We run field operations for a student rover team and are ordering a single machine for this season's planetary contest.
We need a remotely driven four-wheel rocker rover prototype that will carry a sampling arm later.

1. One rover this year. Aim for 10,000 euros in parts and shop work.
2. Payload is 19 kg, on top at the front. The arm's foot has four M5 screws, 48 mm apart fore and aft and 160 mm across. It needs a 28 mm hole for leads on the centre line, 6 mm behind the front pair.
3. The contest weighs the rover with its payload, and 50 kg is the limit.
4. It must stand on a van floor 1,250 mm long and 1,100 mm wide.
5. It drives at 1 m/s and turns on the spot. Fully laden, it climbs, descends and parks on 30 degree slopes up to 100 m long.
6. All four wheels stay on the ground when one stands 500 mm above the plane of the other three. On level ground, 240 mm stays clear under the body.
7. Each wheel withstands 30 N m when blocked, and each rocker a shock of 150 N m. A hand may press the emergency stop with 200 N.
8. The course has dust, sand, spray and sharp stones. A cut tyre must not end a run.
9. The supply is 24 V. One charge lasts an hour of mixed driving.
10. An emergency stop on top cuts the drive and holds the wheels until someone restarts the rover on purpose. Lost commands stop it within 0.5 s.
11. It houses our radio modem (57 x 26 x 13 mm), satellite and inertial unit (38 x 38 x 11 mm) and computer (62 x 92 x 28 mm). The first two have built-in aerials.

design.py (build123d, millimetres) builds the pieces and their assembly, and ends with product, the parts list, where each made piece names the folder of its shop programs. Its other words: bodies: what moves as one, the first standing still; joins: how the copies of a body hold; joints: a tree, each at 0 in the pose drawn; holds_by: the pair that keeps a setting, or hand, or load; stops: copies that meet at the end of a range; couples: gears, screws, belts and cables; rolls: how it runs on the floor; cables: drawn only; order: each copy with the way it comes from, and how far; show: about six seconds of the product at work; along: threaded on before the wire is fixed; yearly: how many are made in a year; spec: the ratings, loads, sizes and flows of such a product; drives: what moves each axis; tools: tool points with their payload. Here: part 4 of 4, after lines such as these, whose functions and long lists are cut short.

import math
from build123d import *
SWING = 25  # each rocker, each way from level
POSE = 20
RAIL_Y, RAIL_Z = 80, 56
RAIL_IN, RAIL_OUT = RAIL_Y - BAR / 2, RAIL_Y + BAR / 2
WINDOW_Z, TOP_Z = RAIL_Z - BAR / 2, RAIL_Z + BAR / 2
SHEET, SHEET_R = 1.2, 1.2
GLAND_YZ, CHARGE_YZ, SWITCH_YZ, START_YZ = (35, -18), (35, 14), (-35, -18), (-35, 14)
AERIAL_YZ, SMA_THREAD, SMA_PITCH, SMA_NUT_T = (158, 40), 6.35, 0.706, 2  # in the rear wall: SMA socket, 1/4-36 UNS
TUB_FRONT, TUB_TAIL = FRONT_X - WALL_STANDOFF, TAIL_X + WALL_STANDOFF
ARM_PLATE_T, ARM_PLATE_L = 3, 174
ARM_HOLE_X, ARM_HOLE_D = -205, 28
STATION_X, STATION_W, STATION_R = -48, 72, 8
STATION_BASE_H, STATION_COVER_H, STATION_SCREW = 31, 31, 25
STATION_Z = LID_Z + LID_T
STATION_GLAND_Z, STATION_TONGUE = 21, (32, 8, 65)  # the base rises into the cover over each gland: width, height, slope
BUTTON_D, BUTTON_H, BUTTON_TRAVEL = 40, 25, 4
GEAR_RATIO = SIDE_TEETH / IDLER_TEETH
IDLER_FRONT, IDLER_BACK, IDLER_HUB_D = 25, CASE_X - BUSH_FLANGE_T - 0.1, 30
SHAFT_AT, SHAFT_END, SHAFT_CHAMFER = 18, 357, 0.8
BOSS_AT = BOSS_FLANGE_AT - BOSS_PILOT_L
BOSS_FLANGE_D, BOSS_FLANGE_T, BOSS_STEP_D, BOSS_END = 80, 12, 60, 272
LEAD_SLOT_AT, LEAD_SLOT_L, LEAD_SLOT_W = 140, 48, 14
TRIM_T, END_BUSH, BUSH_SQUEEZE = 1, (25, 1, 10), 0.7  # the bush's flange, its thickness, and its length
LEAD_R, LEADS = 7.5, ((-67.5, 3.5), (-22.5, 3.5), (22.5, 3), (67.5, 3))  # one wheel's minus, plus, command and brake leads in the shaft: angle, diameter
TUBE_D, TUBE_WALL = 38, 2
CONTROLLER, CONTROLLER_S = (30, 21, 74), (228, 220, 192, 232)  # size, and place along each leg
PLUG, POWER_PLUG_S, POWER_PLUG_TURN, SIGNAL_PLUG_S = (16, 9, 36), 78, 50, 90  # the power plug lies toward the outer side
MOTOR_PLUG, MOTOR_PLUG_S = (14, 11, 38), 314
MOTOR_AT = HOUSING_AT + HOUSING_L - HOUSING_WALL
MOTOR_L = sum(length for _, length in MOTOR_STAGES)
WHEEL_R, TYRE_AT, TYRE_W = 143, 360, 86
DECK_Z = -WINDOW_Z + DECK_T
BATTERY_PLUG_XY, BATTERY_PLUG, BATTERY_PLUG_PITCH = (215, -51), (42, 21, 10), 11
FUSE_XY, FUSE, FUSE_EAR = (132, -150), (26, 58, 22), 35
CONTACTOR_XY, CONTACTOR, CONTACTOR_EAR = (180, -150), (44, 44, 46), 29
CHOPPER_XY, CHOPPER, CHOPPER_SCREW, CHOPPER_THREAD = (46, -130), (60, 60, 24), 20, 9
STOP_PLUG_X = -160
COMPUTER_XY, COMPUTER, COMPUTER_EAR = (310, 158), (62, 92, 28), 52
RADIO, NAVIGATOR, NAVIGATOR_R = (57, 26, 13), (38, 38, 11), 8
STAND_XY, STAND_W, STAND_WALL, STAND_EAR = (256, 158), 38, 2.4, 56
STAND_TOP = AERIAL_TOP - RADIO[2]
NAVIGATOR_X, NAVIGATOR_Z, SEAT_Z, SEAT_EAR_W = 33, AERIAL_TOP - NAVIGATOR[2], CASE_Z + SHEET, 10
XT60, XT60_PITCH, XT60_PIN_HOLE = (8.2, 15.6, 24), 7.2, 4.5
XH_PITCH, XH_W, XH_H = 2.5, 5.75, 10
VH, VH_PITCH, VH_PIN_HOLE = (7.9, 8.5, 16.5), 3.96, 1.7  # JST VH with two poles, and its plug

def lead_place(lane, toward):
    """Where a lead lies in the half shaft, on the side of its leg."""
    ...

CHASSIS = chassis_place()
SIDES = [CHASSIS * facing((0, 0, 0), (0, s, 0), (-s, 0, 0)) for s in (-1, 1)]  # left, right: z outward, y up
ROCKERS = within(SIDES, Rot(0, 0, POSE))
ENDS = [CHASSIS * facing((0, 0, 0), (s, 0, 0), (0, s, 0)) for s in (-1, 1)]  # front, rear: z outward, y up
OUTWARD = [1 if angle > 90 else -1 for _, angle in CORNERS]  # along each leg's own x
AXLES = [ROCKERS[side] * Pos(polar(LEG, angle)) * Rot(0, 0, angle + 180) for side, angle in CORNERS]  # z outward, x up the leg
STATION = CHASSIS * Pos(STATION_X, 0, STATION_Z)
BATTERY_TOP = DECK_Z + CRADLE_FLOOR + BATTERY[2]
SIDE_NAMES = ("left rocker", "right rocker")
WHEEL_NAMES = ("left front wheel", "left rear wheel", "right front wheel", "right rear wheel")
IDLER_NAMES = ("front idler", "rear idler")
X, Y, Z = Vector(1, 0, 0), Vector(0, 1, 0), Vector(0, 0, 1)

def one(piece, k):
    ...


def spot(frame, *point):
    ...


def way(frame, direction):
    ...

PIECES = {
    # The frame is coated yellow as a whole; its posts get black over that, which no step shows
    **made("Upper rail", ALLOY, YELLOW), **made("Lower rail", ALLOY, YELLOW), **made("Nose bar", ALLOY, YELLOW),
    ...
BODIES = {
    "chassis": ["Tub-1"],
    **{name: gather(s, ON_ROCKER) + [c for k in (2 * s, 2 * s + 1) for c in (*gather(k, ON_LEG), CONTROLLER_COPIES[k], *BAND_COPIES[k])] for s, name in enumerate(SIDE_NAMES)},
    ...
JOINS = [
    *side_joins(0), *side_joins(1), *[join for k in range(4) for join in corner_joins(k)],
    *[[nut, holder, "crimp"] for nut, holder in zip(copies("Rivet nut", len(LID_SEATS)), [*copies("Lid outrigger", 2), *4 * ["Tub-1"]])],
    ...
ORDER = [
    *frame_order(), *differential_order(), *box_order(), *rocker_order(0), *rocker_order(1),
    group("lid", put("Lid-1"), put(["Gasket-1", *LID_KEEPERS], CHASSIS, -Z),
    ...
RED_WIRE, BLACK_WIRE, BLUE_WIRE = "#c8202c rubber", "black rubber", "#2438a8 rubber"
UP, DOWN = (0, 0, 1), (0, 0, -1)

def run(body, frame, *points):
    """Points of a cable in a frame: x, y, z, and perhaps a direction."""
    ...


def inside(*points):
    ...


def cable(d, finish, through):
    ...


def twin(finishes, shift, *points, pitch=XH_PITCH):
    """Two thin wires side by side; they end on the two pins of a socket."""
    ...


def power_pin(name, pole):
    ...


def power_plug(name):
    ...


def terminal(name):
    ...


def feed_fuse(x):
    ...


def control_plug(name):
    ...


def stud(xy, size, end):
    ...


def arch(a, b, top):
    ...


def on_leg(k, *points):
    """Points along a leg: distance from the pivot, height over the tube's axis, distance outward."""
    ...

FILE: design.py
def wheel_leads(k):
    """Supply, command, brake, phase and sensor leads of one wheel. Inside the box each has a slack loop before it enters the half shaft."""
    s, z, out = k // 2, 30 - 8 * (k % 2), OUTWARD[k]
    side, rocker, down_leg, forward = 2 * s - 1, SIDE_NAMES[s], (1, 0, 0), (-1, 0, 0)
    top, phase_plug = TUBE_D / 2, (MOTOR_PLUG_S - MOTOR_PLUG[2] / 2, MOTOR_PLUG_S + MOTOR_PLUG[2] / 2)
    near, far = CONTROLLER_S[k] - CONTROLLER[2] / 2, CONTROLLER_S[k] + CONTROLLER[2] / 2

    def to_leg(start, lane):
        """From a board, over to this side if need be, through the shaft, and round toward the leg."""
        home, row, (x, y) = math.copysign(1, start[1]), 100 + 5 * lane, lead_place(lane, -out)
        cross = [] if side == home else [(118 + 5 * lane, end * 60, z, 0, side, 0) for end in (home, side)]
        gathered = [(start[0] - 28, home * row, z, *forward)] if start[0] > 200 else [(start[0] - 6, start[1] - 4, z - 22)]
        return [*inside((*start, *UP), *gathered, *cross, (88, side * (row + 6), z, *forward), (40, side * (row + 4), z + 20, *forward)),
                *run(rocker, ROCKERS[s], (-2 * out, 28, LEAD_SLOT_AT - 24 + 6 * lane, 0, -1, 0.5), (x, y, LEAD_SLOT_AT + 20 + 3 * lane, *UP), (x, y, BOSS_END, *UP),
                     (x, y, SHAFT_END - END_BUSH[2], *UP), (x, y, SHAFT_END + END_BUSH[1], *UP)),
                *on_leg(k, (22, 6 * lane - 4, 54, 1, 0.35, 0))]

    def power_end(end, pole):
        place = Vector(top + PLUG[1] / 2, -pole * XT60_PITCH / 2).rotate(Axis.Z, POWER_PLUG_TURN)
        return POWER_PLUG_S + end * PLUG[2] / 2, place.X, place.Y, *down_leg

    def signal_end(end, pole):
        return SIGNAL_PLUG_S + end * PLUG[2] / 2, top + PLUG[1] / 2, 3.5 * pole, *down_leg

    def to_motor(lane, height):
        return on_leg(k, (385, height + 10, -18 + 4 * lane), (430, 28 + 3 * lane, -54)) + run(rocker, AXLES[k], (0, -out * 5 * lane, MOTOR_AT - MOTOR_L - 10, *UP), (0, -out * 5 * lane, MOTOR_AT - MOTOR_L, *UP))

    leads, level = [], top + MOTOR_PLUG[1] / 2
    for lane, pole, finish in ((0, -1, BLACK_WIRE), (1, 1, RED_WIRE)):
        d = LEADS[lane][1]
        leads += [cable(d, finish, to_leg(power_pin(f"J{k + 2}", pole), lane) + on_leg(k, (44, 13 + 4 * pole, 35 - 2 * pole, 0.5, 0.3, -1), power_end(-1, pole))),
                  cable(d, finish, on_leg(k, power_end(1, pole), ((POWER_PLUG_S + near) / 2 + 14, 26 + 4 * pole, 17 - 3 * pole), (near, top + 9, 7 - 3 * pole, *down_leg)))]
    for lane, pole, start in ((2, 1, control_plug(f"J{k + 3}")), (3, -1, power_plug(f"J{k + 15}"))):
        leads.append(cable(LEADS[lane][1], BLACK_WIRE, to_leg(start, lane) + on_leg(k, (44, 31 - 2 * pole, 30 + 3 * pole, 0.5, 0.2, -1), signal_end(-1, pole))))
    leads += [cable(3, BLACK_WIRE, on_leg(k, signal_end(1, 1), (near, top + 9, -4, *down_leg))),
              cable(3, BLACK_WIRE, on_leg(k, signal_end(1, -1), (SIGNAL_PLUG_S + 38, top + 2, -10), *[(end, top - 3.5, -14, *down_leg) for end in (near, far)], (MOTOR_PLUG_S, level, -14))
                    + to_motor(-2, level)),
              cable(3, BLACK_WIRE, on_leg(k, (far, top + 6, 10, *down_leg), (MOTOR_PLUG_S, level, 14)) + to_motor(2, level))]
    for lane, finish in zip((-1, 0, 1), (BLACK_WIRE, "#d8b020 rubber", RED_WIRE)):
        leads += [cable(3, finish, on_leg(k, (far, level + 2, 4 * lane, *down_leg), (phase_plug[0], level, 4 * lane, *down_leg))),
                  cable(3, finish, on_leg(k, (phase_plug[1], level, 4 * lane, *down_leg)) + to_motor(lane, level))]
    return leads


def battery_pin(end, pole):
    return BATTERY_PLUG_XY[0] + end * BATTERY_PLUG[0] / 2, BATTERY_PLUG_XY[1] + pole * BATTERY_PLUG_PITCH / 2, BATTERY_TOP + BATTERY_PLUG[2] / 2, -1, 0, 0


def stop_pin(end, x):
    return STOP_PLUG_X + x, RAIL_OUT + PLUG[1] / 2, end * PLUG[2] / 2 - RAIL_Z, *DOWN


def stop_loop(x, y, z):
    """From the stop plug under the rail, and in by the gland in the front wall."""
    return [stop_pin(-1, x), (STOP_PLUG_X + x, 72, -98), (STOP_PLUG_X + x, 42, -60), *[(at, GLAND_YZ[0] + y, GLAND_YZ[1] + z, 1, 0, 0) for at in (TUB_FRONT - 27, TUB_FRONT + 7)]]


def charge_lead(z):
    return [(TUB_FRONT + 7.8, CHARGE_YZ[0], CHARGE_YZ[1] + z, 1, 0, 0), (-70, 5, 26 + z, 0, -1, 0), (-68, -90, 24 + z), (-50, -160, -10 + z), (0, -205, -30 + z), (90, -212, -12 + z)]


GLAND_Y, GLAND_Z = STATION_W / 2 + 24, STATION_Z + STATION_GLAND_Z
COMPUTER_TOP, CHOPPER_TOP = DECK_Z + COMPUTER[2], CHOPPER[2] - TOP_Z
RADIO_ENDS = [(STAND_XY[0] + s * RADIO[0] / 2, STAND_XY[1], STAND_TOP + RADIO[2] / 2, 1, 0, 0) for s in (-1, 1)]
CABLES = [
    *[cable(6, finish, inside((310, battery_pin(1, pole)[1], BATTERY_TOP, -1, 0, 1), battery_pin(1, pole))) for pole, finish in ((1, RED_WIRE), (-1, BLACK_WIRE))],
    cable(6, RED_WIRE, inside(battery_pin(-1, 1), (152, -72, 38), (136, -115, 38), (*stud(FUSE_XY, FUSE, 1), *DOWN))),
    cable(6, RED_WIRE, inside(*arch(stud(FUSE_XY, FUSE, -1), stud(CONTACTOR_XY, CONTACTOR, -1), 34))),
    cable(6, RED_WIRE, inside(*arch(stud(CONTACTOR_XY, CONTACTOR, 1), terminal("J12"), 46))),
    cable(6, BLACK_WIRE, inside(battery_pin(-1, -1), (168, -84, 39), (196, -126, 38), (*terminal("J13"), *DOWN))),
    cable(6, RED_WIRE, inside(*arch(stud(FUSE_XY, FUSE, -1), feed_fuse(-12), 8))),
    cable(2, RED_WIRE, inside(*arch(feed_fuse(12), power_plug("J6"), -2))),
    cable(3, RED_WIRE, inside(*charge_lead(2), (135, -216, 14), (*feed_fuse(2), *DOWN))),
    cable(3, BLACK_WIRE, inside(*charge_lead(-2), (140, -222, 20), (205, -180, 22), (*terminal("J13"), *DOWN))),
    *[cable(3.5, finish, inside((*power_pin("J1", pole), *UP), (205, -96 - 2 * pole, 10, -1, 0, 0), (91, -128 - 2 * pole, 4), (CHOPPER_XY[0] + 10, -136 - 2 * pole, CHOPPER_TOP, *DOWN)))
      for pole, finish in ((1, RED_WIRE), (-1, BLACK_WIRE))],
    *twin((BLACK_WIRE, BLACK_WIRE), (0.8, 1.2, 0), (*power_plug("J20"), *UP), (262, -186, 10), (205, -190, 12), (100, -176, -16), (72, -160, -20), (CHOPPER_XY[0] + 10, -150, CHOPPER_TOP, *DOWN)),
    *twin((RED_WIRE, BLACK_WIRE), (0, 0, 1.2), (*power_plug("J9"), *UP), (250, -195, 2), (CONTACTOR_XY[0] + CONTACTOR[0] / 2, -166, -6, -1, 0, 0)),
    *twin((RED_WIRE, RED_WIRE), (0, 0, 1.2), (*power_plug("J7"), *UP), (215, -200, 8), (100, -184, -10), (-40, -150, -32), (-68, -95, -28), (-66, -50, -20), (TUB_FRONT + 16, *SWITCH_YZ, -1, 0, 0)),
    *twin((RED_WIRE, RED_WIRE), (0, 0, 1.2), (*power_plug("J14"), *UP), (228, -198, 14), (100, -190, -14), (-40, -160, -30), (-70, -100, -18), (-68, -56, 10), (TUB_FRONT + 16, *START_YZ, -1, 0, 0)),
    # The stop button's wires hang down beside the frame to a plug, so that the lid can be laid aside
    *[cable(3, BLUE_WIRE, inside((STATION_X + 2 * s, GLAND_Y - 24, GLAND_Z, 0, 1, 0), (STATION_X + 2 * s, GLAND_Y, GLAND_Z, 0, 1, 0), (-96, 104 + 2 * s, 90), (-144, 112 + 2 * s, 36),
                                 stop_pin(1, 2 * s - 2))) for s in (-1, 1)],
    cable(4, RED_WIRE, inside((STATION_X, 24 - GLAND_Y, GLAND_Z, 0, -1, 0), (STATION_X, -GLAND_Y, GLAND_Z, 0, -1, 0), (-22, -78, 84), (2, -45, 79), (2, 40, 80), (-40, 80, 78), (-102, 98, 82),
                              (-140, 103, 32), stop_pin(1, 4))),
    *[cable(3, BLUE_WIRE, inside(*stop_loop(2 * s - 2, 1.6 * s, -1.2), (-68, 12, -8 + 2 * s), (-68, -90, -8 + 2 * s), (-30, -172, -28 + 2 * s), (100, -197, -4), (225, -211, 18 + 2 * s),
                                 (power_plug("J8")[0] + s * XH_PITCH / 2, *power_plug("J8")[1:], *DOWN))) for s in (-1, 1)],
    cable(4, RED_WIRE, inside(*stop_loop(4, 0, 2), (-68, 62, -16), (-62, 120, -26), (0, 160, -36), (95, 188, -10), (135, 191, 2), (*control_plug("J2"), *DOWN))),
    *twin((RED_WIRE, BLACK_WIRE), (0, 0, 1.2), (*power_plug("J10"), *UP), (335, -170, 20), (348, -60, 20), (348, 60, 20), (STAND_XY[0] + 30, 160, 22, -1, 0, 0), (175, 182, 14), (*control_plug("J1"), *DOWN), pitch=VH_PITCH),
    cable(3, BLACK_WIRE, inside((*power_plug("J19"), *UP), (330, -165, 28), (354, -60, 28), (354, 60, 28), (STAND_XY[0] + 30, 168, 28, -1, 0, 0), (210, 178, 18), (*control_plug("J9"), *DOWN))),
    *twin((RED_WIRE, BLACK_WIRE), (0, 0, 1.2), (*power_plug("J11"), *UP), (342, -170, 10), (342, -60, 8), (340, 60, -10), (330, COMPUTER_XY[1] - COMPUTER[1] / 2, -28, 0, 1, 0), pitch=VH_PITCH),
    cable(3, BLACK_WIRE, inside((*control_plug("J7"), *UP), (204, 146, 36), RADIO_ENDS[0])),
    cable(2.5, BLACK_WIRE, inside(RADIO_ENDS[1], (TUB_TAIL + SHEET - 8, *AERIAL_YZ, 1, 0, 0))),
    cable(3, BLACK_WIRE, inside((*control_plug("J8"), *UP), *[(STAND_XY[0] + 22 * s, 180, 2, 1, 0, 0) for s in (-1, 1)], (COMPUTER_XY[0] - 12, 182, COMPUTER_TOP, *DOWN))),
    cable(3, BLACK_WIRE, inside((NAVIGATOR_X + NAVIGATOR[0] / 2, 0, NAVIGATOR_Z + NAVIGATOR[2] / 2, 1, 0, 0), (68, 5, 51), (92, 16, 38, 1, 0.3, 0), (200, 44, 38), (280, 72, 36),
                                (COMPUTER_XY[0] - 12, 124, COMPUTER_TOP, *DOWN))),
    *[lead for k in range(4) for lead in wheel_leads(k)],
]

product = {
    "name": "Four-wheel rocker rover",
    "yearly": 1,
    "pieces": PIECES,
    "bodies": BODIES,
    "joins": JOINS,
    "joints": [
        *[{"name": name, "type": "hinge", "on": "chassis", "moves": name, "at": spot(side, 0, 0, BOSS_AT), "axis": way(side, Z),
           "range": [-SWING - POSE, SWING - POSE], "holds_by": "load"} for name, side in zip(SIDE_NAMES, SIDES)],
        *[{"name": name, "type": "hinge", "on": "chassis", "moves": name, "at": spot(end, 0, 0, IDLER_BACK), "axis": way(end, Z)} for name, end in zip(IDLER_NAMES, ENDS)],
        *[{"name": name, "type": "hinge", "on": SIDE_NAMES[k // 2], "moves": name, "at": spot(AXLES[k], 0, 0, TYRE_AT + TYRE_W / 2), "axis": way(SIDES[0], Z)} for k, name in enumerate(WHEEL_NAMES)],
        {"name": "stop button", "type": "slide", "on": "chassis", "moves": "stop button", "at": spot(STATION, 0, 0, STATION_BASE_H + STATION_COVER_H), "axis": way(CHASSIS, -Z),
         "range": [0, BUTTON_TRAVEL], "holds_by": ["Station cover-1", "Stop button-1"]},
    ],
    "stops": [
        {"joint": "left rocker", "at": SWING - POSE, "between": ["Stop lever-1", "Buffer-2"]},
        {"joint": "left rocker", "at": -SWING - POSE, "between": ["Stop lever-1", "Buffer-1"]},
        {"joint": "right rocker", "at": SWING - POSE, "between": ["Stop lever-2", "Buffer-3"]},
        {"joint": "right rocker", "at": -SWING - POSE, "between": ["Stop lever-2", "Buffer-4"]},
        {"joint": "stop button", "at": BUTTON_TRAVEL, "between": ["Stop button-1", "Station cover-1"]},
    ],
    "couples": [
        # Both idlers mesh with both side gears; the right rocker is led by one of them
        *[{"follows": name, "drive": "left rocker", "ratio": -GEAR_RATIO, "between": [one("Idler gear", k), "Side gear-1"]} for k, name in enumerate(IDLER_NAMES)],
        {"follows": "right rocker", "drive": "rear idler", "ratio": -1 / GEAR_RATIO, "between": ["Side gear-2", "Idler gear-2"]},
    ],
    # 0.4 N m at 4000 rpm through 59:1 at 85%, which is 1 m/s, and 13 A at the peak. Each brake holds 30 N m, three times what a 30 degree slope asks at full load
    "drives": [{"joint": name, "by": [one("Gearmotor", k), one("Gearmotor shaft", k)], "rated": 20, "peak": 30, "speed": 406, "brake": True} for k, name in enumerate(WHEEL_NAMES)],
    "rolls": {"along": [-1, 0, 0], "wheels": [[WHEEL_NAMES[k], one("Tread", k)] for k in (0, 1, 3)]},
    "tools": [{"on": "Arm plate-1", "at": spot(CHASSIS, ARM_HOLE_X, 0, TOP_Z + ARM_PLATE_T), "payload_kg": 19}],
    "cables": CABLES,
    "order": ORDER,
    "show": [
        *[{"move": {"roll": way_rolled, "right front wheel": round(math.degrees(way_rolled / WHEEL_R)), "left rocker": swing}, "seconds": 1.8}
          for way_rolled, swing in ((350, 0), (700, -15), (1050, 0))],
        {"move": {"stop button": BUTTON_TRAVEL}, "seconds": 0.6},
    ],
    "spec": {"grams": 31000,
             "volts": 24, "loads": [{"joint": name, "newton_metres": 30} for name in WHEEL_NAMES] + [
                 {"joint": "left rocker", "newton_metres": 150}, {"on": "Arm plate-1", "newtons": 190, "way": way(CHASSIS, -Z)},
                 {"on": "Station cover-1", "newtons": 200, "way": way(CHASSIS, -Z)}]},
}
